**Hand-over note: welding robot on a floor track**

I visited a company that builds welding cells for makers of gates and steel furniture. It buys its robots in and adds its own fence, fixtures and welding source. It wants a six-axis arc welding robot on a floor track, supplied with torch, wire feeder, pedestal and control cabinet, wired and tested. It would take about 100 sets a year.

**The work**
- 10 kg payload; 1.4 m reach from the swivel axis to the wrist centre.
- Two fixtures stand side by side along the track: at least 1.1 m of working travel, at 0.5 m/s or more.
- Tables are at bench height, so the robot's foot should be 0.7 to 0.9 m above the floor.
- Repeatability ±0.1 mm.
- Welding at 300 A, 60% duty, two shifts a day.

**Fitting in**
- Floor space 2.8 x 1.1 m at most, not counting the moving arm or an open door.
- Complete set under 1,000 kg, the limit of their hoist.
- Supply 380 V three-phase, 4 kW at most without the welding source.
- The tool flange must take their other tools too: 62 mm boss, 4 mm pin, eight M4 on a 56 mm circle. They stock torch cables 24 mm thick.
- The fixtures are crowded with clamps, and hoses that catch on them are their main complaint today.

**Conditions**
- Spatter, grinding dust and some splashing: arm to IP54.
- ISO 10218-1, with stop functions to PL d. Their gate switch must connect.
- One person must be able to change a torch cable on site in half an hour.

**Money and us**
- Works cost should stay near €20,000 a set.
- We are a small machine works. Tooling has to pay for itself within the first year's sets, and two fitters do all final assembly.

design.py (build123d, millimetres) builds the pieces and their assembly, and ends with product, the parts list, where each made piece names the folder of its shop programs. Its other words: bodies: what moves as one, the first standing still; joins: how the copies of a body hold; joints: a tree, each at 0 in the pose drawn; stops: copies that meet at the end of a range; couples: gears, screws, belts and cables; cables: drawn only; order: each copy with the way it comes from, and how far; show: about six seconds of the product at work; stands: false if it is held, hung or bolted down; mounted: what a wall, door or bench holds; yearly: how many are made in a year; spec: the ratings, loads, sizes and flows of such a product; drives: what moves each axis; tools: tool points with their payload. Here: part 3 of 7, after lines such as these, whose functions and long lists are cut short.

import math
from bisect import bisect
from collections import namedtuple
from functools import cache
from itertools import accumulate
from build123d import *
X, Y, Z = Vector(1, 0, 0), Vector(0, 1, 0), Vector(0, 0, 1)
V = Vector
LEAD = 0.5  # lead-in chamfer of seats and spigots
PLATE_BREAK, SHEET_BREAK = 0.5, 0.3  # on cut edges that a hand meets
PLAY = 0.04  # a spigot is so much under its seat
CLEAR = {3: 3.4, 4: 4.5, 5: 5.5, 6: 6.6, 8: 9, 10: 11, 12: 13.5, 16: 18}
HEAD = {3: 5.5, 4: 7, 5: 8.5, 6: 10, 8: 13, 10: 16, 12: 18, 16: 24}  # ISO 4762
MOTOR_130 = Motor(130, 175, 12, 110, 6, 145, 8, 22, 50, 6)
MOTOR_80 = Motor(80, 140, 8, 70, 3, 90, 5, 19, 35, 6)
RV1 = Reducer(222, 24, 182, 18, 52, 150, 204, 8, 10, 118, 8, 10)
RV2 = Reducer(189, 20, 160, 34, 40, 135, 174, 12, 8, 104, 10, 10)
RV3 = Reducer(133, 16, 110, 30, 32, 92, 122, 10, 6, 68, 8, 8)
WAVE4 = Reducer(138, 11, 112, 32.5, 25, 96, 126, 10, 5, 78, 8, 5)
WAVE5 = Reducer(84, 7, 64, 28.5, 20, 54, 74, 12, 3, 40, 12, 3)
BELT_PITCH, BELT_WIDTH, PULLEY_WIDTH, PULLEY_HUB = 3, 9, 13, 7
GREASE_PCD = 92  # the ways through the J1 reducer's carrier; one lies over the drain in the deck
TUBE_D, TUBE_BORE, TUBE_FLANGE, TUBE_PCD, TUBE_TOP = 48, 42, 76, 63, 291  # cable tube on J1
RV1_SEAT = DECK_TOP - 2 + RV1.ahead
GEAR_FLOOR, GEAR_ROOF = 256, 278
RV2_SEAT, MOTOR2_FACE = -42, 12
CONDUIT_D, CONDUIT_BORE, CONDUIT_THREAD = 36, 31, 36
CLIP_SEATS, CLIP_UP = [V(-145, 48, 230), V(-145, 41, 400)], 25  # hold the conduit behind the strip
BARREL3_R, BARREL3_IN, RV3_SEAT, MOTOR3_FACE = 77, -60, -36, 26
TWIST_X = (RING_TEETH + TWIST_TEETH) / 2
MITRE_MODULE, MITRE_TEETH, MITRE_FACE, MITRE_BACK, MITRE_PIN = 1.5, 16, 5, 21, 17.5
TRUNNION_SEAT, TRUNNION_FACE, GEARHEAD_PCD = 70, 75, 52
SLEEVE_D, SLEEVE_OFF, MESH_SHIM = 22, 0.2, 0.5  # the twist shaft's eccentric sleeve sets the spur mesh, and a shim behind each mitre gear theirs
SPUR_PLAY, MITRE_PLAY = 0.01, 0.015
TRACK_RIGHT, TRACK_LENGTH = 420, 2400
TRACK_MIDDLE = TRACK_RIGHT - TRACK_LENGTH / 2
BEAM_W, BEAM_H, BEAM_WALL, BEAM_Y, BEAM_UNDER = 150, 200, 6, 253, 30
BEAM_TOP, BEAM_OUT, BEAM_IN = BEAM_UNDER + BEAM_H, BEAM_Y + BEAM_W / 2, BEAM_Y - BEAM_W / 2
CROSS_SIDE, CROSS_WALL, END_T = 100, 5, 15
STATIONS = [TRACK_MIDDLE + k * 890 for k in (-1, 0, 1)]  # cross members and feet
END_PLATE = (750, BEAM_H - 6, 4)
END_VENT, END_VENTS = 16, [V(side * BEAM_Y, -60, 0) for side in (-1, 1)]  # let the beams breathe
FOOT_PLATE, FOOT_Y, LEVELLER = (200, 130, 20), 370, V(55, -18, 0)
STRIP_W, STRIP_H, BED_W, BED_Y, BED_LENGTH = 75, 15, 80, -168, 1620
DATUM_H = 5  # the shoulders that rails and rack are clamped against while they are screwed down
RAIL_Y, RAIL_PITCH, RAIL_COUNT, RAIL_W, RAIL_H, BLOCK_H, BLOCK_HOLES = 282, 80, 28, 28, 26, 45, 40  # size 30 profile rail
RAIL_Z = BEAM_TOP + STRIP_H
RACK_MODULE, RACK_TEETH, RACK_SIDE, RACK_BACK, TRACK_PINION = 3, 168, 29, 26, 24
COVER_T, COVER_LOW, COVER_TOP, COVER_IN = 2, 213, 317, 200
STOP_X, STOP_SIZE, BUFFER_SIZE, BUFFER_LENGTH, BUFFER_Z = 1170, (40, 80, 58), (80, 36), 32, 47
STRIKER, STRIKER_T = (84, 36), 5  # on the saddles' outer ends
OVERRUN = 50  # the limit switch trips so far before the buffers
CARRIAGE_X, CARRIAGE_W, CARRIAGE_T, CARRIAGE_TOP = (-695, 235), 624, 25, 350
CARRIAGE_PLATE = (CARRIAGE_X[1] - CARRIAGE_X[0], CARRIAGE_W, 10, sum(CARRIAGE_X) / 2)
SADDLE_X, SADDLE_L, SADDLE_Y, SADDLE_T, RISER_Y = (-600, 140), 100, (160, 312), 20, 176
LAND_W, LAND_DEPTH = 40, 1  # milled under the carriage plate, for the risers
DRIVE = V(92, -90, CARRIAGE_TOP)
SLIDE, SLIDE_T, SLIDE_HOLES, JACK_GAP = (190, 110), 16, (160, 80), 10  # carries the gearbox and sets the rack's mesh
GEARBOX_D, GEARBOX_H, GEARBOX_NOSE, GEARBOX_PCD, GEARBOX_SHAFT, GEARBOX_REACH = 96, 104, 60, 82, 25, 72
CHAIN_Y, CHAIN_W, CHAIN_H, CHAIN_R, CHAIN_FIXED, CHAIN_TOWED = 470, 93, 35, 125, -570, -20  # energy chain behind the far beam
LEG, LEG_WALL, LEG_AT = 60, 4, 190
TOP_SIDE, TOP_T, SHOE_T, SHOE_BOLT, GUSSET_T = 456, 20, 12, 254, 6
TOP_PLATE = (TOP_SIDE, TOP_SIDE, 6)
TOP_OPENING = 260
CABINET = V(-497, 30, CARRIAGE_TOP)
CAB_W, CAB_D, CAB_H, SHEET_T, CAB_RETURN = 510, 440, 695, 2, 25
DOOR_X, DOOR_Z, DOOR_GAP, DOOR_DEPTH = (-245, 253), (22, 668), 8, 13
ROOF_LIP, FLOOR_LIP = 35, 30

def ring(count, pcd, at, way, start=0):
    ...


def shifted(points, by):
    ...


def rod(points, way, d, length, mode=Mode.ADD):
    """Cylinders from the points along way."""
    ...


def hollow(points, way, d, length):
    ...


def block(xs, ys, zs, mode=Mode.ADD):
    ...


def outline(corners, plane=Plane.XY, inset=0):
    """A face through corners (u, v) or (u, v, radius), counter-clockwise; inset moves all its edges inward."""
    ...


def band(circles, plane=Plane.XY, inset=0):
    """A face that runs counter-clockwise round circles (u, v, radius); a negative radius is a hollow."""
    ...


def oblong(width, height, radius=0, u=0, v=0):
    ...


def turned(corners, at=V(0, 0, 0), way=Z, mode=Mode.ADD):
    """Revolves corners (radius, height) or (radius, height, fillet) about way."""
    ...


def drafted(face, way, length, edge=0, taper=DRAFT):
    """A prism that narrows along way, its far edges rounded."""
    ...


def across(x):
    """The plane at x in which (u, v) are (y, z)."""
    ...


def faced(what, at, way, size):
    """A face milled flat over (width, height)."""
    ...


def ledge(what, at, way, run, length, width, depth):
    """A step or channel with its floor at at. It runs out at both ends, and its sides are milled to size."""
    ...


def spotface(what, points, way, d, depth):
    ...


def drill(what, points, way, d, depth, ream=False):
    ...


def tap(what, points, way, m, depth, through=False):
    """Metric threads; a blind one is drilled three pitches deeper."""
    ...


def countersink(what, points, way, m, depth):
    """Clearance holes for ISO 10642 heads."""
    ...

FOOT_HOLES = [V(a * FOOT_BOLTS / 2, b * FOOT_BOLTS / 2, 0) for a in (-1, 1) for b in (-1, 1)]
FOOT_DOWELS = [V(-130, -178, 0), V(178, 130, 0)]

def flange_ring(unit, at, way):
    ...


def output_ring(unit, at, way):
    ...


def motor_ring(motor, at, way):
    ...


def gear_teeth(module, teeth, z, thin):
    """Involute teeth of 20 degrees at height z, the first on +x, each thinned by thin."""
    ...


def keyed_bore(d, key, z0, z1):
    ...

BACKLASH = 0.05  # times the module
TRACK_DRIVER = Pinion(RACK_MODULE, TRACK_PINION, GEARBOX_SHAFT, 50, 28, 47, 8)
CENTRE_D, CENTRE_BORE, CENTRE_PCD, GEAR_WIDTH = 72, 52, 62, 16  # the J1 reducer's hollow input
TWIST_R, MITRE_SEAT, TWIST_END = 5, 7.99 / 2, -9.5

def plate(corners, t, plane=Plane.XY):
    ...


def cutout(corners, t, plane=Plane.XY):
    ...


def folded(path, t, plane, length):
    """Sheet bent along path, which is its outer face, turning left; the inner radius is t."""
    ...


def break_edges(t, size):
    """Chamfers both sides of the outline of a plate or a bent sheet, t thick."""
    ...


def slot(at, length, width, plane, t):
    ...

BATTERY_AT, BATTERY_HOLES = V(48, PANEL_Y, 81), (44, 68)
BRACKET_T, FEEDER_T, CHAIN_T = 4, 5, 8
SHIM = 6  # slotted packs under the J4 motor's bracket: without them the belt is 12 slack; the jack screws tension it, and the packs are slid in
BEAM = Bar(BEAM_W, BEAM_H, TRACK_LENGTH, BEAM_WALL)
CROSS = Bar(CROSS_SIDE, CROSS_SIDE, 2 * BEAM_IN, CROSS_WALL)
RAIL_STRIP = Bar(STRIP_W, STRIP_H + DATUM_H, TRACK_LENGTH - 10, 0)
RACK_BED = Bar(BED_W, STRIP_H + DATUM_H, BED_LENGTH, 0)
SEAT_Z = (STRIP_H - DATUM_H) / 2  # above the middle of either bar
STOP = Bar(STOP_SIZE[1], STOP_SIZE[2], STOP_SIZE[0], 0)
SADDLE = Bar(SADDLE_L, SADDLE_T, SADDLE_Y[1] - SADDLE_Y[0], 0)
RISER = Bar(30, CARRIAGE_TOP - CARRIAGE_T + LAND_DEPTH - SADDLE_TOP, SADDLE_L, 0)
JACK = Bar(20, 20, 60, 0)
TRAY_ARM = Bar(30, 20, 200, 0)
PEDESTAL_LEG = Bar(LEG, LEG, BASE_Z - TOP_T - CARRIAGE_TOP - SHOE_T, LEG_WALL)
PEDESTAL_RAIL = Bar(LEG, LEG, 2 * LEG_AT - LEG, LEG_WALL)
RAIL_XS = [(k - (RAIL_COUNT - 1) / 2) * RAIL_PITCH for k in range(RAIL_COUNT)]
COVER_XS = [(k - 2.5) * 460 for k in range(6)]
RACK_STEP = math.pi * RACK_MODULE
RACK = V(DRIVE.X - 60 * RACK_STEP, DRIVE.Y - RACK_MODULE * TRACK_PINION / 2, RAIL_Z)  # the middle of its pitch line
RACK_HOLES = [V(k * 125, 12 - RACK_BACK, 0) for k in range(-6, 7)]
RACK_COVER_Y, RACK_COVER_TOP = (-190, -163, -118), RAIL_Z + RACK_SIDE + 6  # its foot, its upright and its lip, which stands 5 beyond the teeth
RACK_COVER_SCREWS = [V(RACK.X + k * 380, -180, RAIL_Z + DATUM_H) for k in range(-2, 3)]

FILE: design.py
FELT_TEETH, FELT_WIDTH, FELT_SHANK = 20, 25, 12  # the pinion that wipes and greases the rack
FELT_AT = V(DRIVE.X - 12 * RACK_STEP, RACK.Y + RACK_MODULE * FELT_TEETH / 2, RAIL_Z + 2)
LUBRICATOR, LUBRICATOR_HOLES, GREASE_HOLE = V(-110, 100, CARRIAGE_TOP), (-46, 46), V(-110, 20, CARRIAGE_TOP)
LUBRICATOR_SCREWS = [LUBRICATOR + X * x for x in LUBRICATOR_HOLES]
CENTRE_COVER_Y, CENTRE_COVER_SCREWS = (-42, 215), (-10, 140)
BLOCK_SCREWS = [V(a * BLOCK_HOLES / 2, b * BLOCK_HOLES / 2, 0) for a in (-1, 1) for b in (-1, 1)]
RISER_XS = (-35, 35)
SADDLES = [(x, side) for x in SADDLE_X for side in (-1, 1)]
RISER_SCREWS = [V(x + dx, side * RISER_Y, CARRIAGE_TOP) for x, side in SADDLES for dx in RISER_XS]
SHOE_BOLTS = [V(a * LEG_AT, b * SHOE_BOLT, CARRIAGE_TOP) for a in (-1, 1) for b in (-1, 1)]
CABINET_BOLTS = [V(x, y, 0) for x in (-150, 215) for y in (-150, 90)]
TRANSFORMER_AT = V(35, -112, SHEET_T)  # on the cabinet's floor, bolted through to the carriage
TRANSFORMER_FEET = [V(*p) for p in oblong(160, 160)]
CARRIAGE_EARTH = V(-440, 284, CARRIAGE_TOP)
CHAIN_SCREWS = [V(x, 288, CARRIAGE_TOP) for x in (-60, 20)]
SLIDE_SCREWS = [V(*p) for p in oblong(*SLIDE_HOLES)]
GUARD_SCREWS = [Y * side * GEARBOX_PCD / 2 for side in (-1, 1)]
JACK_AT, JACK_SCREWS = DRIVE + V(0, SLIDE[1] / 2 + JACK_GAP + JACK.width / 2, JACK.height / 2), [V(x, 0, JACK.height / 2) for x in (-19, 19)]
STRIKER_SCREWS = (-20, 20)
REACH = SADDLE_L / 2 + STRIKER_T + BUFFER_LENGTH + STOP.length / 2
TRAVEL = [TRACK_MIDDLE - STOP_X + REACH - SADDLE_X[0], TRACK_MIDDLE + STOP_X - REACH - SADDLE_X[1]]  # from buffer to buffer
LIMIT_SWITCH, FLAG_LENGTH, FLAG_H, FLAG_T = V(0, 135, CARRIAGE_TOP), 80, 49, 3
FLAGS = [V(LIMIT_SWITCH.X + end + side * (FLAG_LENGTH / 2 - OVERRUN), 198, BEAM_TOP + COVER_T) for end, side in zip(TRAVEL, (-1, 1))]
FLAG_HOLES = (-22, 22)
FLAG_SCREWS = [p + X * dx for p in FLAGS for dx in FLAG_HOLES]
CHAIN_UPPER = CARRIAGE_TOP - CHAIN_H / 2
CHAIN_LOWER = CHAIN_UPPER - 2 * CHAIN_R
TRAY_X, TRAY_W, TRAY_H, TRAY_UNDER = (-680, 320), CHAIN_W + 11, 40, CHAIN_LOWER - CHAIN_H / 2 - COVER_T
TRAY_ARM_XS, CHAIN_HOLES = (CHAIN_FIXED, 270), (-20, 20)
TRAY_SCREWS = [V(x, CHAIN_Y + dy, TRAY_UNDER) for x in TRAY_ARM_XS for dy in CHAIN_HOLES]
TRACK_EARTHS, TRAY_EARTH = [V(CHAIN_FIXED, y, TRAY_UNDER) for y in (355, 385)], V(-450, CHAIN_Y - TRAY_W / 2, TRAY_UNDER + 25)  # on the frame's tray arm, and on the tray
TOW_SCREWS = [V(CHAIN_TOWED, CHAIN_Y + dy, CARRIAGE_TOP) for dy in CHAIN_HOLES]


def bar(b):
    plate(oblong(b.width, b.height, 2 * b.wall), b.length, across(-b.length / 2))
    if b.wall:
        cutout(oblong(b.width - 2 * b.wall, b.height - 2 * b.wall, b.wall), b.length, across(-b.length / 2))


def make_beam():
    with BuildPart() as beam:
        bar(BEAM)
        tap("flag screws", [V(p.X - TRACK_MIDDLE, p.Y - BEAM_Y, BEAM_H / 2) for p in FLAG_SCREWS], Z, 5, BEAM_WALL, through=True)  # on the near beam the rail strip covers them
    return beam.part


def make_cross_member():
    with BuildPart() as member:  # lies along y
        bar(CROSS)
        tap("centre cover screws", [V(y, 0, CROSS_SIDE / 2) for y in CENTRE_COVER_SCREWS], Z, 5, CROSS_WALL, through=True)
    return member.part


def make_end_plate():
    with BuildPart() as end:
        plate(oblong(*END_PLATE), END_T)
        break_edges(END_T, PLATE_BREAK)
        hollow(END_VENTS, Z, END_VENT, END_T)
    return end.part


def make_foot_plate():
    with BuildPart() as foot:
        plate(oblong(*FOOT_PLATE[:2], 4), FOOT_PLATE[2])
        hollow([V(-60, y, 0) for y in (-30, 18)], Z, 18, FOOT_PLATE[2])  # floor anchors
        tap("levelling screw", [LEVELLER + Z * FOOT_PLATE[2]], Z, 16, FOOT_PLATE[2], through=True)
    return foot.part


def make_foot_gusset():
    with BuildPart() as gusset:
        plate([(14, 0), (84, 0), (84, 6), (10, 170), (0, 170), (0, 14)], END_T)
    return gusset.part


def make_rail_strip():
    offset, rail_end = BEAM_OUT - STRIP_W / 2 - RAIL_Y, RAIL_COUNT * RAIL_PITCH / 2
    seat_width, end_length = STRIP_W / 2 + offset + RAIL_W / 2 + 2, RAIL_STRIP.length / 2 - rail_end + 2
    with BuildPart() as strip:  # drawn as on the near beam
        bar(RAIL_STRIP)
        ledge("rail seat", V(0, offset + (RAIL_W - seat_width) / 2, SEAT_Z), Z, X, RAIL_STRIP.length, seat_width, DATUM_H)
        for side in (-1, 1):
            ledge("stop seat", V(side * (rail_end + end_length / 2), offset + RAIL_W / 2 + 8, SEAT_Z), Z, Y, 20, end_length, DATUM_H)
        tap("rail screws", [V(x, offset, SEAT_Z) for x in RAIL_XS], Z, 8, STRIP_H, through=True)
        tap("stop screws", [V(side * STOP_X, offset + dy, SEAT_Z) for side in (-1, 1) for dy in (-16, 16)], Z, 10, STRIP_H, through=True)
        tap("cover screws", [V(x, -STRIP_W / 2, SEAT_Z - STRIP_H / 2) for x in COVER_XS], -Y, 5, 11)
    return strip.part


def make_rack_bed():
    back = RACK.Y - RACK_BACK - BED_Y
    seat_width = BED_W / 2 - back + 2
    with BuildPart() as bed:
        bar(RACK_BED)
        ledge("rack seat", V(0, back + seat_width / 2, SEAT_Z), Z, X, BED_LENGTH, seat_width, DATUM_H)
        tap("rack screws", shifted(RACK_HOLES, V(0, RACK.Y - BED_Y, SEAT_Z)), Z, 8, STRIP_H, through=True)
        tap("cover screws", shifted(RACK_COVER_SCREWS, V(-RACK.X, -BED_Y, SEAT_Z - RAIL_Z)), Z, 5, 10)
    return bed.part


def make_rack_cover():
    (foot, upright, lip), low, length = RACK_COVER_Y, RAIL_Z + DATUM_H, BED_LENGTH
    middle, end = (low + RACK_COVER_TOP) / 2, across(RACK.X - length / 2)
    with BuildPart() as cover:  # roofs the rack against spatter; the pinions reach in under its lip
        folded([(foot, low), (upright, low), (upright, middle)], COVER_T, end, length)
        folded([(lip, RACK_COVER_TOP), (upright - COVER_T, RACK_COVER_TOP), (upright - COVER_T, middle)], COVER_T, end, length)
        break_edges(COVER_T, SHEET_BREAK)
        hollow(RACK_COVER_SCREWS, Z, 6, COVER_T)
    return cover.part


def make_stop_block():
    with BuildPart() as stop:
        bar(STOP)
        drill("screw holes", [V(0, y, STOP.height / 2) for y in (-16, 16)], Z, CLEAR[10], STOP.height)
        tap("buffer", [V(-STOP.length / 2, 0, BUFFER_Z - STOP.height / 2)], -X, 8, 18)
    return stop.part


def make_saddle():
    middle = sum(SADDLE_Y) / 2
    with BuildPart() as saddle:  # its x points away from the track's middle
        bar(SADDLE)
        mouths = shifted(BLOCK_SCREWS, V(RAIL_Y - middle, 0, SADDLE_T / 2))
        spotface("screw seats", mouths, Z, 15, 9)
        drill("block screws", shifted(mouths, Z * -9), Z, CLEAR[8], SADDLE_T - 9)
        tap("riser screws", [V(RISER_Y - middle, y, SADDLE_T / 2) for y in RISER_XS], Z, 10, SADDLE_T, through=True)
        for way in (-Y, Y):
            tap("striker screws", [X * (RAIL_Y - middle + x) + way * SADDLE_L / 2 for x in STRIKER_SCREWS], way, 6, 13)
    return saddle.part


def make_striker():
    with BuildPart() as striker:  # gives the buffer a face of its own size
        plate(oblong(*STRIKER, 3, 0, (SADDLE_T - STRIKER[1]) / 2), STRIKER_T)
        countersink("screw holes", [V(x, 0, STRIKER_T) for x in STRIKER_SCREWS], Z, 6, STRIKER_T)
    return striker.part


def make_riser():
    with BuildPart() as riser:  # lifts the carriage plate over the covers
        bar(RISER)
        drill("screw holes", [V(x, 0, RISER.height / 2) for x in RISER_XS], Z, CLEAR[10], RISER.height)
    return riser.part


def make_carriage_plate():
    down = Z * -CARRIAGE_TOP
    with BuildPart() as carriage:  # top face at z = 0, under J1
        plate(oblong(*CARRIAGE_PLATE), CARRIAGE_T, Plane.XY.offset(-CARRIAGE_T))
        break_edges(CARRIAGE_T, PLATE_BREAK)
        hollow(DRIVE + down, -Z, GEARBOX_NOSE + 8, CARRIAGE_T)  # room for the gearbox's nose and screw heads as it slides
        hollow(ring(4, GEARBOX_PCD - 4, DRIVE + down, Z, 45), -Z, 26, CARRIAGE_T)
        for side in (-1, 1):
            ledge("riser land", V(sum(CARRIAGE_X) / 2, side * RISER_Y, LAND_DEPTH - CARRIAGE_T), -Z, X, CARRIAGE_X[1] - CARRIAGE_X[0], LAND_W, LAND_DEPTH)
        countersink("riser screws", shifted(RISER_SCREWS, down), Z, 10, CARRIAGE_T)
        tap("slide screws", shifted(SLIDE_SCREWS, DRIVE + down), Z, 10, CARRIAGE_T, through=True)
        tap("jack block screws", shifted(JACK_SCREWS, JACK_AT + down - Z * JACK.height), Z, 8, CARRIAGE_T, through=True)
        tap("guard screws", shifted(GUARD_SCREWS, DRIVE + down - Z * CARRIAGE_T), -Z, 5, 10)
        drill("limit switch", [LIMIT_SWITCH + down], Z, 18.5, CARRIAGE_T)
        tap("pedestal bolts", shifted(SHOE_BOLTS, down), Z, 16, CARRIAGE_T, through=True)
        tap("cabinet bolts", shifted(CABINET_BOLTS, CABINET + down), Z, 10, CARRIAGE_T, through=True)
        tap("transformer bolts", shifted(TRANSFORMER_FEET, CABINET + TRANSFORMER_AT + down - Z * SHEET_T), Z, 8, CARRIAGE_T, through=True)
        tap("earth screw", [CARRIAGE_EARTH + down], Z, 5, 10)
        tap("felt pinion's axle", [V(FELT_AT.X, FELT_AT.Y, 0)], Z, 10, CARRIAGE_T, through=True)
        tap("lubricator screws", shifted(LUBRICATOR_SCREWS, down), Z, 6, 12)
        countersink("grease lines", [GREASE_HOLE + down], Z, 12, CARRIAGE_T)
        tap("chain bracket screws", shifted(CHAIN_SCREWS, down), Z, 8, CARRIAGE_T, through=True)
    return carriage.part


def make_gearbox_slide():
    with BuildPart() as slide:  # its wide holes give 1.7 each way; it is set and screwed down from above, on the track
        plate(oblong(*SLIDE, 6), SLIDE_T)
        hollow(V(0, 0, 0), Z, GEARBOX_NOSE + 0.5, SLIDE_T)
        drill("gearbox screws", ring(4, GEARBOX_PCD, Z * SLIDE_T, Z, 45), Z, CLEAR[8], SLIDE_T)
        drill("slide screws", shifted(SLIDE_SCREWS, Z * SLIDE_T), Z, CLEAR[12], SLIDE_T)
    return slide.part


def make_jack_block():
    with BuildPart() as jack:  # its screw pushes the pinion into the rack, and takes the teeth's thrust
        bar(JACK)
        drill("screw holes", JACK_SCREWS, Z, CLEAR[8], JACK.height)
        tap("jack screw", [V(0, JACK.width / 2, (SLIDE_T - JACK.height) / 2)], Y, 8, JACK.width, through=True)
    return jack.part


def make_limit_flag():
    upright, tip = LIMIT_SWITCH.Y - FLAGS[0].Y + 25, LIMIT_SWITCH.Y - FLAGS[0].Y - 20
    with BuildPart() as flag:
        folded([(upright, FLAG_H / 2), (upright, 0), (12, 0)], FLAG_T, across(-FLAG_LENGTH / 2), FLAG_LENGTH)
        folded([(upright + FLAG_T, FLAG_H / 2), (upright + FLAG_T, FLAG_H), (tip, FLAG_H)], FLAG_T, across(-FLAG_LENGTH / 2), FLAG_LENGTH)
        for x in FLAG_HOLES:
            slot((x, 0), 10, CLEAR[5], Plane.XY, FLAG_T)
    return flag.part


def make_pinion_guard():
    with BuildPart() as guard:  # its legs close the nip on both sides of the track pinion
        folded([(46, -76), (46, 0), (-46, 0), (-46, -76)], COVER_T, Plane.XZ.offset(-41), 66)
        plate(oblong(80, 96, 4), COVER_T, Plane.XY.offset(-COVER_T))
        hollow(V(0, 0, 0), -Z, GEARBOX_NOSE + 8, COVER_T)
        hollow(GUARD_SCREWS, -Z, CLEAR[5], COVER_T)
        hollow(V(46, 0, -41), -X, 8, COVER_T)  # for the set screw's key
    return guard.part


def make_side_cover():
    with BuildPart() as cover:  # drawn as on the near beam
        folded([(-COVER_IN, COVER_TOP), (-BEAM_OUT - COVER_T, COVER_TOP), (-BEAM_OUT - COVER_T, COVER_LOW)], COVER_T, across(-TRACK_LENGTH / 2), TRACK_LENGTH - 1)
        break_edges(COVER_T, SHEET_BREAK)
        hollow([V(x, -BEAM_OUT, BEAM_TOP + STRIP_H / 2) for x in COVER_XS], -Y, 6, COVER_T)
    return cover.part


def make_centre_cover():
    with BuildPart() as cover:
        folded([(CENTRE_COVER_Y[0], 18), (CENTRE_COVER_Y[0], 0), (CENTRE_COVER_Y[1], 0)], COVER_T, across(2 - TRACK_LENGTH / 2), TRACK_LENGTH - 4)
        break_edges(COVER_T, SHEET_BREAK)
        hollow([V(x - TRACK_MIDDLE, y, 0) for x in STATIONS for y in CENTRE_COVER_SCREWS], Z, 6, COVER_T)
        hollow([V(p.X - TRACK_MIDDLE, p.Y, 0) for p in FLAG_SCREWS], Z, 6, COVER_T)
    return cover.part


def make_chain_bracket():
    near, far = CHAIN_SCREWS[0].Y - 20, CHAIN_Y + CHAIN_W / 2 + 5
    with BuildPart() as bracket:  # the chain's moving end is screwed under it
        plate(oblong(120, far - near, 6, CHAIN_TOWED, (near + far) / 2), CHAIN_T, Plane.XY.offset(CARRIAGE_TOP))
        hollow(CHAIN_SCREWS, Z, CLEAR[8], CHAIN_T)
        tap("chain screws", TOW_SCREWS, -Z, 6, CHAIN_T, through=True)
    return bracket.part


def make_chain_tray():
    near, far, top = CHAIN_Y - TRAY_W / 2, CHAIN_Y + TRAY_W / 2, TRAY_UNDER + TRAY_H
    with BuildPart() as tray:  # guides the chain's lower run
        folded([(near, top), (near, TRAY_UNDER), (far, TRAY_UNDER), (far, top)], COVER_T, across(TRAY_X[0]), TRAY_X[1] - TRAY_X[0])
        break_edges(COVER_T, SHEET_BREAK)
        hollow(TRAY_SCREWS, Z, CLEAR[6], COVER_T)
    return tray.part


def make_tray_arm():
    with BuildPart() as arm:  # lies along y
        bar(TRAY_ARM)
        tap("tray screws", [V(CHAIN_Y + dy - BEAM_OUT - TRAY_ARM.length / 2, 0, TRAY_ARM.height / 2) for dy in CHAIN_HOLES], Z, 6, TRAY_ARM.height, through=True)
    return arm.part


def make_pedestal_leg():
    with BuildPart() as leg:
        bar(PEDESTAL_LEG)
    return leg.part


def make_pedestal_rail():
    with BuildPart() as rail:
        bar(PEDESTAL_RAIL)
    return rail.part


def make_pedestal_top():
    with BuildPart() as top:
        plate(oblong(*TOP_PLATE), TOP_T, Plane.XY.offset(-TOP_T))
        break_edges(TOP_T, PLATE_BREAK)
        hollow(V(0, 0, 0), -Z, TOP_OPENING, TOP_T)
        faced("robot seat", V(0, 0, 0), Z, (TOP_SIDE, TOP_SIDE))
        tap("robot bolts", FOOT_HOLES, Z, 16, TOP_T, through=True)
        drill("dowel holes", FOOT_DOWELS, Z, 12, TOP_T, ream=True)
    return top.part


def make_pedestal_shoe():
    with BuildPart() as shoe:  # about the leg; its bolt is on -y
        plate(oblong(81, 132, 4, 4.5, -30), SHOE_T)
        hollow([V(0, LEG_AT - SHOE_BOLT, 0), V(0, 0, 0)], Z, CLEAR[16], SHOE_T)
    return shoe.part


def make_pedestal_gusset():
    with BuildPart() as gusset:
        plate([(6, 0), (56, 0), (56, 5), (5, 90), (0, 90), (0, 6)], GUSSET_T)
    return gusset.part


# ---------------------------------------------------------------- cabinet

CAB_LEFT, CAB_FRONT, CAB_BACK = -CAB_W / 2, -CAB_D / 2, CAB_D / 2
STOP_BUTTON, KEY_SWITCH, RELEASE_BUTTON, ISOLATOR, FAN = (V(CAB_LEFT, y, z) for y, z in ((108, 640), (56, 654), (56, 618), (110, 564), (110, 100)))
OUTLET = V(-CAB_LEFT, 40, 582)  # filtered like the inlet
FAN_HOLE, FAN_PCD, GRILLE_T, MAT_D, MAT_T = 116, 105 * math.sqrt(2), 8, 121, 4
FAN_SCREWS, OUTLET_SCREWS = ring(4, FAN_PCD, FAN, -X, 45), ring(4, FAN_PCD, OUTLET, X, 45)
LEGEND_T = 1  # the plate behind the key and the button
RELAY_POSTS = [V(CAB_LEFT, y, z) for y in (36, 130) for z in (314, 504)]
RELAY_MIDDLE = (RELAY_POSTS[0] + RELAY_POSTS[3]) / 2
RELAY_STAYS = [V(CAB_LEFT, y, z) for y, z in ((86, 366), (125, 366), (125, 344), (75, 504))]
CELL_POSTS = [V(CAB_LEFT, 111 + y, 226 + z) for y, z in oblong(*BATTERY_HOLES)]  # a second battery board, for the track
ROOF_SCREW = V(235, -185, CAB_H)
CHASSIS_POSTS = [V(x, CAB_BACK, z) for x in (-190, 190) for z in (125, 635)]
CHASSIS_Y, CHASSIS_T = CAB_BACK - SHEET_T - 15, 5

EARTH, SHELL_EARTH = V(-168, CHASSIS_Y - CHASSIS_T, 200), V(CAB_LEFT + SHEET_T, -140, 225)  # the earth bar, and the shell's stud
EARTH_BAR_HOLES = 96
EARTH_SCREWS = [EARTH + Z * side * EARTH_BAR_HOLES / 2 for side in (-1, 1)]
CAB_GLANDS = [V(x, CAB_BACK, 48) for x in (-190, -120, 50, 120, 190)]
LAMP = V(-193, -140, CAB_H)
LAMP_SCREWS = ring(3, 52, LAMP, Z, 90)
DOOR_FACE = CAB_FRONT - DOOR_GAP - DOOR_DEPTH
DOOR_EARTH = V(-170, DOOR_FACE + SHEET_T, 200)
LOCK = V(214, DOOR_FACE, 335)
HINGES = [V(DOOR_X[0] - 8, CAB_FRONT - 9, z) for z in (130, 560)]
Unit = namedtuple("Unit", "width height depth spots")  # on the chassis plate, each on two screws
SERVO_DRIVE = Unit(54, 160, 170, [((k - 3) * 57, 525) for k in range(7)])
CONTROLLER = Unit(170, 130, 70, [(-95, 345)])
SUPPLY = Unit(60, 125, 115, [(45, 345)])
CONTACTOR = Unit(45, 80, 90, [(115, 345), (170, 345)])
LINE_FILTER = Unit(70, 140, 60, [(-100, 178)])
SAFETY = Unit(68, 100, 115, [(-10, 178)])
DRIVE_BREAKER, SUPPLY_BREAKER = Unit(54, 85, 70, [(85, 178)]), Unit(36, 85, 70, [(155, 178)])
UNITS = (SERVO_DRIVE, CONTROLLER, SUPPLY, CONTACTOR, LINE_FILTER, SAFETY, DRIVE_BREAKER, SUPPLY_BREAKER)
UNIT_SCREWS = [V(x, CHASSIS_Y - CHASSIS_T, z + side * (u.height / 2 + 7)) for u in UNITS for x, z in u.spots for side in (-1, 1)]


def make_cabinet_shell():
    edge = CAB_W / 2
    with BuildPart() as shell:
        folded([(edge - CAB_RETURN, CAB_FRONT), (edge, CAB_FRONT), (edge, CAB_BACK), (-edge, CAB_BACK), (-edge, CAB_FRONT), (CAB_RETURN - edge, CAB_FRONT)], SHEET_T, Plane.XY.offset(SHEET_T), CAB_H - 2 * SHEET_T)
        hollow([STOP_BUTTON, KEY_SWITCH, RELEASE_BUTTON, ISOLATOR], X, 22.3, SHEET_T)
        for centre, screws, way in ((FAN, FAN_SCREWS, X), (OUTLET, OUTLET_SCREWS, -X)):
            hollow(centre, way, FAN_HOLE, SHEET_T)
            hollow(screws, way, CLEAR[4], SHEET_T)
        hollow(RELAY_POSTS + RELAY_STAYS + CELL_POSTS, X, CLEAR[3], SHEET_T)
        hollow(CHASSIS_POSTS, -Y, CLEAR[6], SHEET_T)
        hollow(CAB_GLANDS, -Y, 32.3, SHEET_T)
    return shell.part


def make_cabinet_roof():
    lip = CAB_FRONT - 2 * SHEET_T
    with BuildPart() as roof:
        folded([(CAB_BACK, CAB_H), (lip, CAB_H), (lip, CAB_H - ROOF_LIP)], SHEET_T, across(CAB_LEFT), CAB_W)
        break_edges(SHEET_T, SHEET_BREAK)
        hollow(LAMP_SCREWS, -Z, CLEAR[4], SHEET_T)
        hollow(LAMP, -Z, 12, SHEET_T)
        hollow(ROOF_SCREW, -Z, CLEAR[6], SHEET_T)
    return roof.part


def make_cabinet_floor():
    lip = CAB_FRONT - 2 * SHEET_T
    with BuildPart() as floor:
        folded([(lip, FLOOR_LIP), (lip, 0), (CAB_BACK, 0)], SHEET_T, across(CAB_LEFT), CAB_W)
        hollow(CABINET_BOLTS, Z, CLEAR[10], SHEET_T)
        hollow(shifted(TRANSFORMER_FEET, TRANSFORMER_AT), -Z, CLEAR[8], SHEET_T)
    return floor.part


def make_cabinet_door():
    (x0, x1), (z0, z1), back, relief = DOOR_X, DOOR_Z, CAB_FRONT - DOOR_GAP, 2 * SHEET_T + 1
    with BuildPart() as door:
        folded([(x0, back), (x0, DOOR_FACE), (x1, DOOR_FACE), (x1, back)], SHEET_T, Plane.XY.offset(z0 + relief), z1 - z0 - 2 * relief)
        folded([(back, z1), (DOOR_FACE, z1), (DOOR_FACE, z0), (back, z0)], SHEET_T, across(x0 + relief), x1 - x0 - 2 * relief)
        hollow(LOCK, Y, 22.3, SHEET_T)
    return door.part


def make_chassis_plate():
    with BuildPart() as chassis:
        plate(oblong(410, 570, 6, 0, 367), CHASSIS_T, Plane.XZ.offset(-CHASSIS_Y))
        hollow([V(p.X, CHASSIS_Y, p.Z) for p in CHASSIS_POSTS], -Y, CLEAR[6], CHASSIS_T)
        tap("unit screws", UNIT_SCREWS, -Y, 5, CHASSIS_T, through=True)
        tap("earth bar screws", EARTH_SCREWS, -Y, 5, CHASSIS_T, through=True)
    return chassis.part


# ---------------------------------------------------------------- circuit boards, about their middles

BOARD_T, POST = 1.6, 12
RELAY_BOARD, RELAY_HOLES = (106, 202), (RELAY_POSTS[2].Y - RELAY_POSTS[0].Y, RELAY_POSTS[1].Z - RELAY_POSTS[0].Z)
BATTERY_BOARD, BATTERY_POST = (54, 78), 50

RELAY_PROPS = [V(-33, 11), V(47, 23)]  # two more posts back the terminals and only bear on the wall
RELAY_SCREWED = [V(p.Y - RELAY_MIDDLE.Y, p.Z - RELAY_MIDDLE.Z) for p in RELAY_STAYS]
BRAKE_ROWS = [22 * k - 76 for k in range(7)]
CELL_XS = (-2, 16)  # two AA holders, each on two pegs


def board(size, holes, pegs=(), props=()):
    with BuildPart() as part:
        plate(oblong(*size), BOARD_T)
        hollow([*(V(*p) for p in oblong(*holes)), *props], Z, 3.2, BOARD_T)
        for peg in pegs:
            hollow(peg, Z, 2.65, BOARD_T)
    return part.part


def make_relay_board():
    return board(RELAY_BOARD, RELAY_HOLES, props=RELAY_PROPS + RELAY_SCREWED)


def make_battery_board():
    return board(BATTERY_BOARD, BATTERY_HOLES, [V(x + 6 * end, 23.25 * end, 0) for x in CELL_XS for end in (-1, 1)])


# ---------------------------------------------------------------- bought parts and units


def tube(bore, outside, z0, z1, mode=Mode.ADD):
    turned([(bore / 2, z0), (outside / 2, z0), (outside / 2, z1), (bore / 2, z1)], mode=mode)


def hexagon(flats, z0, z1, mode=Mode.ADD):
    corners = [(flats / math.sqrt(3) * math.cos(k * math.pi / 3), flats / math.sqrt(3) * math.sin(k * math.pi / 3)) for k in range(6)]
    extrude(outline(corners, Plane.XY.offset(z0)), z1 - z0, dir=Z, mode=mode)


def make_ring(bore, outside, height):
    with BuildPart() as part:
        tube(bore, outside, 0, height)
    return part.part


def make_revolved(corners):
    with BuildPart() as part:
        turned(corners)
    return part.part


def make_lip_seal(bore, outside, width):
    r, rim = bore / 2, outside / 2
    return make_revolved([(r, 0.2 * width), (r + 1, 0), (rim, 0), (rim, width), (rim - 1, width), (rim - 1, 1.2), (r + 1.4, 1.2), (r + 1, 0.7 * width), (r, 0.7 * width)])


def make_hexagon(flats, bore, height):
    with BuildPart() as part:
        hexagon(flats, 0, height)
        hollow(V(0, 0, 0), Z, bore, height)
    return part.part


@cache
def make_screw(standard, m, length):
    r, tip = m / 2, 0.12 * m
    button = {3: 5.7, 4: 7.6, 5: 9.5, 6: 10.5}.get(m, 0) / 2
    head, top = {"ISO4762": ([(r, 0), (HEAD[m] / 2, 0), (HEAD[m] / 2, 0.9 * m), (HEAD[m] / 2 - 0.1 * m, m)], m), "ISO7380": ([(r, 0), (button, 0), (button, 0.16 * m), (0.42 * m, 0.55 * m)], 0.55 * m),
                 "ISO10642": ([(r, -0.62 * m), (1.12 * m, 0)], 0), "ISO4026": ([(r, 0)], 0)}[standard]
    with BuildPart() as screw:
        turned([(0, -length), (r - tip, -length), (r, tip - length), *head, (0, top)])
        hexagon({"ISO4762": 0.8, "ISO4026": 0.5}.get(standard, 0.62) * m, top - 0.45 * m, top, Mode.SUBTRACT)
    return screw.part


def keyed_shaft(d, key, z0, z1):
    turned([(0, z0), (d / 2, z0), (d / 2, z1 - LEAD), (d / 2 - LEAD, z1), (0, z1)])
    block((0, d / 2 + 0.4 * key), (-key / 2, key / 2), (z0 + 4, z1 - 1))


def motor_section(motor, z0, z1):
    """Square, with the corners taken out so that a key reaches the flange screws."""
    half, notch = motor.frame / 2, motor.pcd / math.sqrt(8) - HEAD[motor.screw] / 2 - 0.7
    corner = [(half, notch, 1), (notch, notch, HEAD[motor.screw] / 2 - 1), (notch, half, 1)]
    plate([(*tuple(V(u, v).rotate(Axis.Z, turn))[:2], r) for turn in (0, 90, 180, 270) for u, v, r in corner], z1 - z0, Plane.XY.offset(z0))


def motor_stations(motor):
    """Where the stator and the brake end, behind the flange."""
    return -round(0.6 * motor.length), -round(0.82 * motor.length)


def make_stator(motor):
    end, _ = motor_stations(motor)
    with BuildPart() as stator:  # flange face at z = 0, shaft toward +z
        plate(oblong(motor.frame, motor.frame), motor.flange, Plane.XY.offset(-motor.flange))
        rod(V(0, 0, 0), -Z, motor.pcd + 2 * motor.screw, motor.flange, Mode.INTERSECT)
        motor_section(motor, end, -motor.flange)
        turned([(0, 0), ((motor.pilot - PLAY) / 2, 0), ((motor.pilot - PLAY) / 2, motor.lip - LEAD), (motor.pilot / 2 - LEAD, motor.lip), (0, motor.lip)])
        hollow(motor_ring(motor, V(0, 0, 0), Z), -Z, CLEAR[motor.screw], motor.flange)
        hollow(Z * end, Z, motor.shaft + 4.1, motor.lip - end)
        tube(0, motor.frame / 2 + 1, end + 6, -motor.flange - 4, Mode.SUBTRACT)
    return stator.part


def make_rotor(motor):
    end, brake = motor_stations(motor)
    with BuildPart() as rotor:
        tube(0, motor.shaft + 4, end - 4, motor.lip + 3)
        tube(0, motor.frame / 2, end + 6.1, -motor.flange - 4.1)
        tube(0, 0.6 * motor.frame, end - 8, end - 4)  # brake disc
        tube(0, 6, brake - 8, end - 8)
        tube(0, 0.4 * motor.frame, brake - 10, brake - 8)  # code disc
        keyed_shaft(motor.shaft, motor.key, motor.lip + 3, motor.reach)
    return rotor.part


def make_brake(motor):
    end, brake = motor_stations(motor)
    with BuildPart() as part:
        motor_section(motor, brake, end)
        tube(0, 0.6 * motor.frame + 2, end - 8.3, end, Mode.SUBTRACT)
        tube(0, 8, brake, end, Mode.SUBTRACT)
    return part.part


def make_encoder(motor):
    _, brake = motor_stations(motor)
    r, plug = 0.32 * motor.frame, 0.13 * motor.frame
    with BuildPart() as encoder:
        turned([(0, -motor.length), (r, -motor.length, r / 5), (r, brake), (r - 2, brake), (r - 2, brake - 13), (0, brake - 13)])
        for side in (-1, 1):  # keyed sockets for power and encoder
            block((side * 0.2 * plug, side * 1.6 * plug), (r - 1.5, 0.48 * motor.frame), (brake - 0.13 * motor.length, brake))
    return encoder.part


def bearing_places(unit):
    """Half the depth of a reducer's main bearings, and where they begin: an angular-contact pair, or one crossed roller ring."""
    size = min((unit.body - unit.output) / 4, 5)
    return size, [unit.ahead - 13 - 2 * size] + [3 - unit.back] * (unit in (RV1, RV2, RV3))


# Input shafts: (bore, outside, back end, front end, end's diameter, its ring of screws, their size)
Input = namedtuple("Input", "bore d back front end pcd screw")
INPUTS = {RV1: Input(CENTRE_BORE, CENTRE_D - 6, RV1_SEAT - GEAR_FLOOR, 20, CENTRE_D, CENTRE_PCD, 5), RV2: Input(0, 22, RV2_SEAT - MOTOR2_FACE + MOTOR_130.lip + 3, 28, 36, 0, 0), RV3: Input(0, 18, RV3_SEAT - MOTOR3_FACE + MOTOR_80.lip + 3, 20, 32, 0, 0),
          WAVE4: Input(50, 56, -39.5, 19, 66, 58, 3), WAVE5: Input(19, 24, -35.5, 14, 32, 25.5, 3)}
THREAD_DEPTH = {3: 8, 5: 9, 8: 14, 10: 18}


def make_reducer_case(unit):
    size, places = bearing_places(unit)
    r, front = (unit.body - PLAY) / 2, unit.ahead - 8
    with BuildPart() as case:  # the flange's back at z = 0, the output toward +z
        turned([(unit.output / 2 + 0.05, -unit.back), (r - LEAD, -unit.back), (r, LEAD - unit.back), (r, 0), (unit.od / 2, 0), (unit.od / 2, unit.flange), (r, unit.flange), (r, front - LEAD), (r - LEAD, front), (unit.output / 2 + 0.05, front)])
        for z in places:
            tube(0, unit.output + 2 * size, z, z + 2 * size, Mode.SUBTRACT)
        tube(0, unit.output + 2 * size, front - 4, front, Mode.SUBTRACT)
        hollow(flange_ring(unit, V(0, 0, 0), Z), Z, CLEAR[unit.screw], unit.flange)
        if unit in (WAVE4, WAVE5):  # the end cover that carries the input
            tube(INPUTS[unit].end + PLAY, unit.output + 1, -unit.back, 0.9 - unit.back)
    return case.part


def make_reducer_output(unit):
    (size, places), shaft = bearing_places(unit), INPUTS[unit]
    r = (unit.output - PLAY) / 2
    with BuildPart() as output:
        turned([(shaft.bore / 2, 1 - unit.back), (r, 1 - unit.back), (r, unit.ahead - LEAD), (r - LEAD, unit.ahead), (shaft.bore / 2, unit.ahead)])
        for z in places:
            tube(unit.output - 2 * size - 0.1, unit.od, z - 0.05, z + 2 * size + 0.05, Mode.SUBTRACT)
        tube(0, shaft.d + 0.1, -unit.back, shaft.front + 0.1, Mode.SUBTRACT)
        tube(0, shaft.end + 2, -unit.back, 0, Mode.SUBTRACT)
        tube(0, shaft.d + 6.2, 0.9, 5.1, Mode.SUBTRACT)
        hollow(output_ring(unit, Z * unit.ahead, Z), -Z, unit.out_screw, THREAD_DEPTH[unit.out_screw])
        if not shaft.bore:  # grease passes through the carrier
            hollow(ring(3, shaft.end + 12, Z * unit.ahead, Z), -Z, 8, unit.ahead + unit.back)
        if unit == RV1:
            hollow(ring(3, GREASE_PCD, Z * unit.ahead, Z, 90), -Z, 8, unit.ahead + unit.back)
        if unit == WAVE4:
            hollow(V(unit.out_pcd / 2, 0, unit.ahead), -Z, 5, 7)
    return output.part


def make_reducer_input(unit, motor=None):
    shaft = INPUTS[unit]
    with BuildPart() as part:
        tube(shaft.bore, shaft.d, shaft.back, shaft.front)
        tube(shaft.bore, shaft.d + 6, 1, 5)  # sun gear or wave generator
        tube(shaft.bore, shaft.end - PLAY, shaft.back, -0.1 - 2 * (not motor))
        if motor:
            keyed_bore(motor.shaft, motor.key, shaft.back, shaft.back + motor.reach - motor.lip - 3)
        else:
            hollow(ring(6, shaft.pcd, Z * shaft.back, Z), Z, shaft.screw, THREAD_DEPTH[shaft.screw])
    return part.part


def make_gearbox_case():
    nose = 2 - GEARBOX_REACH
    with BuildPart() as case:  # the mounting face at z = 0, the motor on top
        turned([(0, nose), (GEARBOX_NOSE / 2 - 1, nose), (GEARBOX_NOSE / 2, nose + 1), (GEARBOX_NOSE / 2, 0), (GEARBOX_D / 2, 0), (GEARBOX_D / 2, 72), (0, 72)])
        plate(oblong(MOTOR_130.frame, MOTOR_130.frame, 14), GEARBOX_H - 72, Plane.XY.offset(72))
        turned([(0, nose), (17.55, nose), (17.55, 20), (35, 20), (35, 52.1), (18.05, 52.1), (18.05, GEARBOX_H - 7), (MOTOR_130.pilot / 2, GEARBOX_H - 7), (MOTOR_130.pilot / 2, GEARBOX_H), (0, GEARBOX_H)], mode=Mode.SUBTRACT)
        hollow(ring(4, GEARBOX_PCD, V(0, 0, 0), Z, 45), Z, 8, 16)
        hollow(motor_ring(MOTOR_130, Z * GEARBOX_H, Z), -Z, 8, 16)
    return case.part


def make_gearbox_output():
    with BuildPart() as output:  # points down: its z is the case's -z
        tube(0, 68, -44, -20.1)
        tube(0, 35, -20.1, GEARBOX_REACH)
        keyed_shaft(GEARBOX_SHAFT, TRACK_DRIVER.key, GEARBOX_REACH, GEARBOX_REACH + TRACK_DRIVER.length)
    return output.part


def make_gearbox_input():
    with BuildPart() as part:
        tube(0, 44, 44.5, 52)
        tube(0, 36, 52, GEARBOX_H - 10)
        keyed_bore(MOTOR_130.shaft, MOTOR_130.key, GEARBOX_H - MOTOR_130.reach - 1, GEARBOX_H)
    return part.part


def make_gearhead_case():
    with BuildPart() as case:  # the flange face at z = 0, the output toward +z
        turned([(6.05, -22), (21, -22), (21, -4), (31, -4), (31, 0), (14.98, 0), (14.98, 11.5), (14.5, 12), (6.05, 12), (6.05, -4), (16, -4), (16, -18), (6.05, -18)])
        hollow(ring(4, GEARHEAD_PCD, V(0, 0, 0), Z, 45), -Z, CLEAR[4], 4)
    return case.part


def make_gearhead_output():
    with BuildPart() as output:
        pin = TRUNNION_FACE + MESH_SHIM - TWIST_X - MITRE_PIN
        turned([(0, -12), (15, -12), (15, -4.1), (6, -4.1), (6, pin + MITRE_PIN - MITRE_BACK), (4, pin + MITRE_PIN - MITRE_BACK), (4, 24.5), (0, 24.5)])
        hollow(V(-5, 0, pin), X, 3, 10)
    return output.part


def make_gearhead_input():
    with BuildPart() as part:  # its z is the case's -z
        turned([(0, 12.5), (9, 12.5), (9, 17.9), (6, 17.9), (6, 23), (0, 23)])
        keyed_shaft(8, 3, 19.5, 42.5)
    return part.part


def make_gearhead_shim():
    with BuildPart() as shim:
        tube(30.5, 62, 0, MESH_SHIM)
        hollow(ring(4, GEARHEAD_PCD, V(0, 0, 0), Z, 45), Z, CLEAR[4], MESH_SHIM)
    return shim.part


def make_lock_nut():
    with BuildPart() as nut:
        tube(2 * TWIST_R, 16, 0.5, 4)
        tube(2 * TWIST_R, 13, 0, 0.5)
        with PolarLocations(8, 4):
            Box(2.4, 3, 10, mode=Mode.SUBTRACT)
    return nut.part


def make_slotted_shim():
    with BuildPart() as shim:
        plate(oblong(18, 14, 2), SHIM)
        slot((6, 0), 12, 6.4, Plane.XY, SHIM)
    return shim.part


def make_mitre_gear():
    """Straight bevel teeth that run to the apex at the origin; the hub is toward +z."""
    pitch = MITRE_MODULE * MITRE_TEETH / 2
    cone = pitch * math.sqrt(2)  # also the radius of the spur gear that stands for it on the back cone
    base, inner = cone * math.cos(math.radians(20)), 1 - MITRE_FACE / cone
    involute = lambda r: math.sqrt((r / base) ** 2 - 1) - math.acos(base / r)
    half = lambda r: ((math.pi / 2 * MITRE_MODULE - MITRE_PLAY / 2) / (2 * cone) + involute(cone) - involute(max(r, base))) * math.sqrt(2)
    radii = [cone + k * MITRE_MODULE for k in (-1.6, -0.6, 0, 0.5, 1)]
    flank = [(r / math.sqrt(2), half(r), 2 * pitch - r / math.sqrt(2)) for r in radii]
    heel = [V(r * math.cos(t), side * r * math.sin(t), z) for side, run in ((-1, flank), (1, flank[::-1])) for r, t, z in run]
    back = Plane((pitch, 0, pitch), Y, V(1, 0, 1))
    heel = [p * (cone / p.dot(back.z_dir)) for p in heel]
    root = (cone - 1.25 * MITRE_MODULE) / math.sqrt(2)
    with BuildPart() as gear:
        turned([(4, (2 * pitch - root) * inner), (root * inner, (2 * pitch - root) * inner), (root, 2 * pitch - root), (8, 2 * pitch - root + 1.5), (8, MITRE_BACK), (4, MITRE_BACK)])
        with PolarLocations(0, MITRE_TEETH):
            add(Solid.make_loft([Wire.make_polygon([p * f for p in heel]) for f in (inner + 0.005, 0.995)], ruled=True))
        hollow(V(-9, 0, MITRE_PIN), X, 3, 18)
    return gear.part


def belt_point(belt, s, height):
    """The point s along the pitch line, clockwise from the top of the driven pulley at the origin, and height outside it."""
    r1, r2 = (n * BELT_PITCH / math.tau for n in (belt.driven, belt.driver))
    lean = math.asin((r1 - r2) / belt.centres)
    run, wrap = belt.centres * math.cos(lean), r2 * (math.pi - 2 * lean)
    turn = math.pi / 2 - lean - min(max(s - run, 0), wrap) / r2 - max(s - 2 * run - wrap, 0) / r1
    out, along = V(math.cos(turn), math.sin(turn)), V(math.sin(turn), -math.cos(turn))
    if s < run or s > 2 * run + wrap:
        return out * (r1 + height) + along * (s if s < run else 0)
    return X * belt.centres + out * (r2 + height) + along * max(s - run - wrap, 0)


def belt_phase(belt, driver):
    """The angle of a groove in which a tooth of the belt lies."""
    tooth = round(belt.centres / BELT_PITCH + belt.driver / 4) if driver else belt.teeth - 2
    p = belt_point(belt, tooth * BELT_PITCH, 0) - X * belt.centres * driver
    return math.degrees(math.atan2(p.Y, p.X))


def make_belt(belt):
    tooth = ((-0.9, -0.38), (-0.5, -1.5), (0.5, -1.5), (0.9, -0.38))
    inside = [belt_point(belt, (k * BELT_PITCH + u) % (belt.teeth * BELT_PITCH), h) - Z * BELT_WIDTH / 2 for k in range(belt.teeth) for u, h in tooth]
    back = band([(x, 0, n * BELT_PITCH / math.tau + 0.8) for x, n in ((0, belt.driven), (belt.centres, belt.driver))], Plane.XY.offset(-BELT_WIDTH / 2))
    with BuildPart() as part:
        extrude(Face(back.outer_wire(), [Wire.make_polygon(inside)]), BELT_WIDTH, dir=Z)
    return part.part


def pulley_hub(shaft):
    return shaft + 12


def make_pulley(teeth, phase, shaft=0, key=0, bolted=None, sunk=0):
    """HTD 3M pulley, its teeth centred on z = 0: flanged and keyed, with a hub toward -z; or open toward +z for the belt, and piloted to bolt on a reducer's input."""
    tip, half = teeth * BELT_PITCH / math.tau - 0.4, PULLEY_WIDTH / 2
    groove = ((-1.05, 0), (-0.7, -1.28), (0.7, -1.28), (1.05, 0))
    corners = [tuple(V(tip + h).rotate(Axis.Z, phase + 360 * k / teeth + math.degrees(u / tip)))[:2] for k in range(teeth) for u, h in groove]
    with BuildPart() as pulley:
        plate(corners, PULLEY_WIDTH - 2.4, Plane.XY.offset(1.2 - half))
        tube(0, 2 * tip + 4, -half, 1.2 - half)
        tube(0, 2 * tip + (-2.6 if bolted else 4), half - 1.2, half)
        if bolted:
            tube(bolted.end, 2 * tip + 4, -half - 3, -half)
            tube(0, bolted.bore, -half, half, Mode.SUBTRACT)
            mouths = ring(6, bolted.pcd, Z * half, Z)
            hollow(mouths, -Z, CLEAR[bolted.screw], PULLEY_WIDTH)
            if sunk:
                tube(0, bolted.pcd + 6, half - sunk, half, Mode.SUBTRACT)
        else:
            tube(0, pulley_hub(shaft), -half - PULLEY_HUB, -half)
            keyed_bore(shaft, key, -half - PULLEY_HUB, half)
            hollow(Z * (-half - PULLEY_HUB / 2), X, 3, pulley_hub(shaft))
    return pulley.part


def rail_section(gap):
    half = [(14 + gap, 0), (14 + gap, 9), (10.25 + gap, 13), (10.25 + gap, 17), (14 + gap, 21), (14 + gap, RAIL_H + gap)]
    return half + [(-y, z) for y, z in half[::-1]]


def make_rail():
    with BuildPart() as rail:
        plate(rail_section(0), RAIL_COUNT * RAIL_PITCH, across(-RAIL_COUNT * RAIL_PITCH / 2))
        hollow([V(x, 0, RAIL_H) for x in RAIL_XS], -Z, 9, RAIL_H)
        hollow([V(x, 0, RAIL_H) for x in RAIL_XS], -Z, 14, 12)
    return rail.part


BLOCK_NIPPLE = V(60, 0, 36)


def make_guide_block():
    with BuildPart() as guide:
        block((-35, 35), (-30, 30), (6, BLOCK_H))
        block((-48.7, 48.7), (-29, 29), (6.5, BLOCK_H - 1))
        rod(BLOCK_NIPPLE, -X, 8, 12)  # push-in fitting for its grease line
        cutout(rail_section(0.05), 100, across(-50))
        hollow(shifted(BLOCK_SCREWS, Z * BLOCK_H), -Z, 8, 10)
    return guide.part


def make_rack():
    lean, half = math.tan(math.radians(20)), RACK_TEETH * RACK_STEP / 2
    flank = [(RACK_STEP / 4 - BACKLASH * RACK_MODULE / 2 - h * lean, h) for h in (-1.25 * RACK_MODULE, RACK_MODULE)]
    tooth = flank + [(-u, h) for u, h in flank[::-1]]
    with BuildPart() as rack:  # a gap lies at x = 0
        plate([(-half, -RACK_BACK), (half, -RACK_BACK), (half, flank[0][1]), *((half - (k + 0.5) * RACK_STEP + u, h) for k in range(RACK_TEETH) for u, h in tooth), (-half, flank[0][1])], RACK_SIDE)
        hollow(RACK_HOLES, Z, 9, RACK_SIDE)
        hollow(shifted(RACK_HOLES, Z * RACK_SIDE), -Z, 14, 9)
    return rack.part


FELT_SHOULDER = CARRIAGE_TOP - CARRIAGE_T - FELT_AT.Z
FELT_INLET = FELT_SHOULDER + CARRIAGE_T + 10


def make_felt_pinion():
    with BuildPart() as gear:
        extrude(gear_teeth(RACK_MODULE, FELT_TEETH, 0, BACKLASH * RACK_MODULE), FELT_WIDTH, dir=Z)
        hollow(V(0, 0, 0), Z, FELT_SHANK + 0.1, FELT_WIDTH)
    return gear.part


def make_felt_axle():
    r, top = FELT_SHANK / 2, FELT_WIDTH + 0.2
    with BuildPart() as axle:  # hollow: the grease comes in at its upper end
        turned([(0, -2.2), (r + 4, -2.2), (r + 4, -0.2), (r, -0.2), (r, top), (5, top), (5, FELT_INLET - 10), (4, FELT_INLET - 9), (4, FELT_INLET), (0, FELT_INLET)])
        hexagon(17, top, FELT_SHOULDER)
    return axle.part


LUBRICATOR_OUTLETS = [V(12 * k, -46, 22) for k in range(-2, 3)]


def make_lubricator():
    with BuildPart() as unit:  # foot, pump with its outlets, and cartridge
        plate(oblong(108, 40, 6), 4)
        plate(oblong(72, 72, 8), 50)
        turned([(0, 50), (34, 50), (34, 160, 10), (0, 160)])
        rod(LUBRICATOR_OUTLETS, Y, 9, 12)
        hollow([X * x for x in LUBRICATOR_HOLES], Z, CLEAR[6], 4)
    return unit.part


def make_bush(hole, bore, wall):
    """Snaps into a hole from +z; its collar lies on z = 0."""
    r = hole / 2
    return make_revolved([(bore / 2, -wall - 5), (r - 0.4, -wall - 5), (r + 0.7, -wall - 0.1), (r, -wall - 0.1), (r, 0), (r + 3, 0), (r + 3, 3.5), (bore / 2, 3.5)])


def make_tube_bush():
    r, bore = TUBE_BORE / 2, TUBE_BORE / 2 - 2
    return make_revolved([(bore, -12), (r - LEAD, -12), (r, LEAD - 12), (r, 0), (r + 2.5, 0), (r + 2.5, 4, 0.4), (bore, 4, 3.9)])


EARTH_BAR_WAYS, EARTH_BAR_PITCH, EARTH_BAR_H = 8, 10, 12
EARTH_WAYS = [(k - (EARTH_BAR_WAYS - 1) / 2) * EARTH_BAR_PITCH for k in range(EARTH_BAR_WAYS)]


def make_earth_bar():
    with BuildPart() as bar:  # its back at z = 0; the wires enter along x, each under a screw of its own
        plate(oblong(10, EARTH_BAR_HOLES + 12), EARTH_BAR_H)
        rod([V(0, y, EARTH_BAR_H) for y in EARTH_WAYS], Z, 7, 4)
        hollow([V(-5, y, EARTH_BAR_H / 2) for y in EARTH_WAYS], X, 4.5, 10)
        hollow([Y * side * EARTH_BAR_HOLES / 2 for side in (-1, 1)], Z, CLEAR[5], EARTH_BAR_H)
    return bar.part


def make_edge_trim(length):
    with BuildPart() as trim:  # grips the end of a sheet that runs on toward +x from x = 0, its underside at z = 0
        plate([(-2.5, -2, 2), (8, -2), (8, 0), (0, 0), (0, COVER_T), (8, COVER_T), (8, COVER_T + 2), (-2.5, COVER_T + 2, 2)], length, Plane.XZ.offset(-length / 2))
    return trim.part


def make_earth_lug():
    with BuildPart() as lug:
        rod(V(0, 0, 0), Z, 10, 0.8)
        block((-2.5, 2.5), (-12, 0), (0, 0.8))
        rod(V(0, -10, 2.5), -Y, 5, 12)
        hollow(V(0, 0, 0), Z, 5.3, 0.8)
    return lug.part


def make_gland(m, bore):
    r = m / 2
    with BuildPart() as gland:  # its thread toward -z
        tube(0, m, -11, 0)
        hexagon(m + 6, 0, 5)
        turned([(0, 5), (r + 3, 5), (r + 3, 8), (r + 5, 8), (r + 5, 27, 5), (0, 27)])
        tube(0, bore, -11, 27, Mode.SUBTRACT)
    return gland.part


BEND_R, BEND_ANGLE, BEND_NUT = 45, 45, 18
BEND_END, BEND_WAY = V(BEND_R, 0, 5) + V(-BEND_R, 0, 0).rotate(Axis.Y, BEND_ANGLE), Z.rotate(Axis.Y, BEND_ANGLE)


def make_conduit_bend():
    r = CONDUIT_THREAD / 2
    with BuildPart() as bend:  # its thread toward -z; it leads the conduit out toward +x
        tube(CONDUIT_BORE, CONDUIT_THREAD, -11, 0)
        hexagon(CONDUIT_THREAD + 6, 0, 5)
        tube(0, CONDUIT_BORE, 0, 5, Mode.SUBTRACT)
        wall = Face(Wire.make_circle(r + 1, Plane.XY.offset(5)), [Wire.make_circle(CONDUIT_BORE / 2, Plane.XY.offset(5))])
        revolve(wall, Axis((BEND_R, 0, 5), Y), BEND_ANGLE)
        turned([(CONDUIT_BORE / 2, 0), (r + 5, 0), (r + 5, BEND_NUT, 5), (CONDUIT_BORE / 2, BEND_NUT)], BEND_END, BEND_WAY)
    return bend.part


def make_conduit_clip():
    with BuildPart() as clip:  # its foot at z = 0; the conduit runs along y and snaps in from +z
        block((-9, 9), (-8, 8), (0, CLIP_UP - 10))
        rod(V(0, -8, CLIP_UP), Y, CONDUIT_D + 6, 16)
        hollow(V(0, -8, CLIP_UP), Y, CONDUIT_D, 16)
        block((-15, 15), (-8, 8), (CLIP_UP, 2 * CLIP_UP), Mode.SUBTRACT)
        hollow(V(0, 0, 0), Z, CLEAR[5], CLIP_UP)
        hollow(Z * 4, Z, 10.5, CLIP_UP)
    return clip.part


CLAMP_BORE, ROLL_CLAMP_BORE, CLAMP_POST = 32, 12, 60  # round the whole harness, and round the wrist's four leads


def clamp_centre(bore):
    return V(-bore / 2 - 11, 0, -bore / 2 - 2)


def make_harness_clamp(bore):
    centre = clamp_centre(bore)
    with BuildPart() as clamp:  # its tab lies under z = 0; the lines run along y
        block((centre.X, 9), (-8, 8), (-2, 0))
        rod(centre - Y * 8, Y, bore + 3.8, 16)
        hollow(centre - Y * 8, Y, bore - 0.2, 16)
        hollow(V(0, 0, 0), -Z, CLEAR[6], 2)
    return clamp.part


def make_harness_post():
    with BuildPart() as stud:  # hangs from z = 0
        hexagon(10, -CLAMP_POST, 0)
        rod(V(0, 0, 0), Z, 6, 10)
        hollow(Z * -CLAMP_POST, Z, 6, 14)
    return stud.part


def make_chain_end():
    with BuildPart() as link:  # it lies on z = 0; the chain goes on toward +x, and the lines are tied to the comb behind it
        plate(oblong(90, CHAIN_W, 2, -15), 3)
        for side in (-1, 1):
            plate([(-30, 0), (30, 0), (30, CHAIN_H, 16), (-30, CHAIN_H, 16)], 8, Plane.XZ.offset(side * (CHAIN_W / 2 - 4) - 4))
        for k in range(-3, 4):
            block((-60, -40), (11 * k - 1.5, 11 * k + 1.5), (0, 3), Mode.SUBTRACT)
        hollow([Y * y for y in CHAIN_HOLES], Z, CLEAR[6], 3)
    return link.part


def make_buffer():
    with BuildPart() as pad:
        add(drafted(outline(oblong(*BUFFER_SIZE, 4)), Z, BUFFER_LENGTH, 3))
        rod(V(0, 0, 0), -Z, 8, 14)
    return pad.part
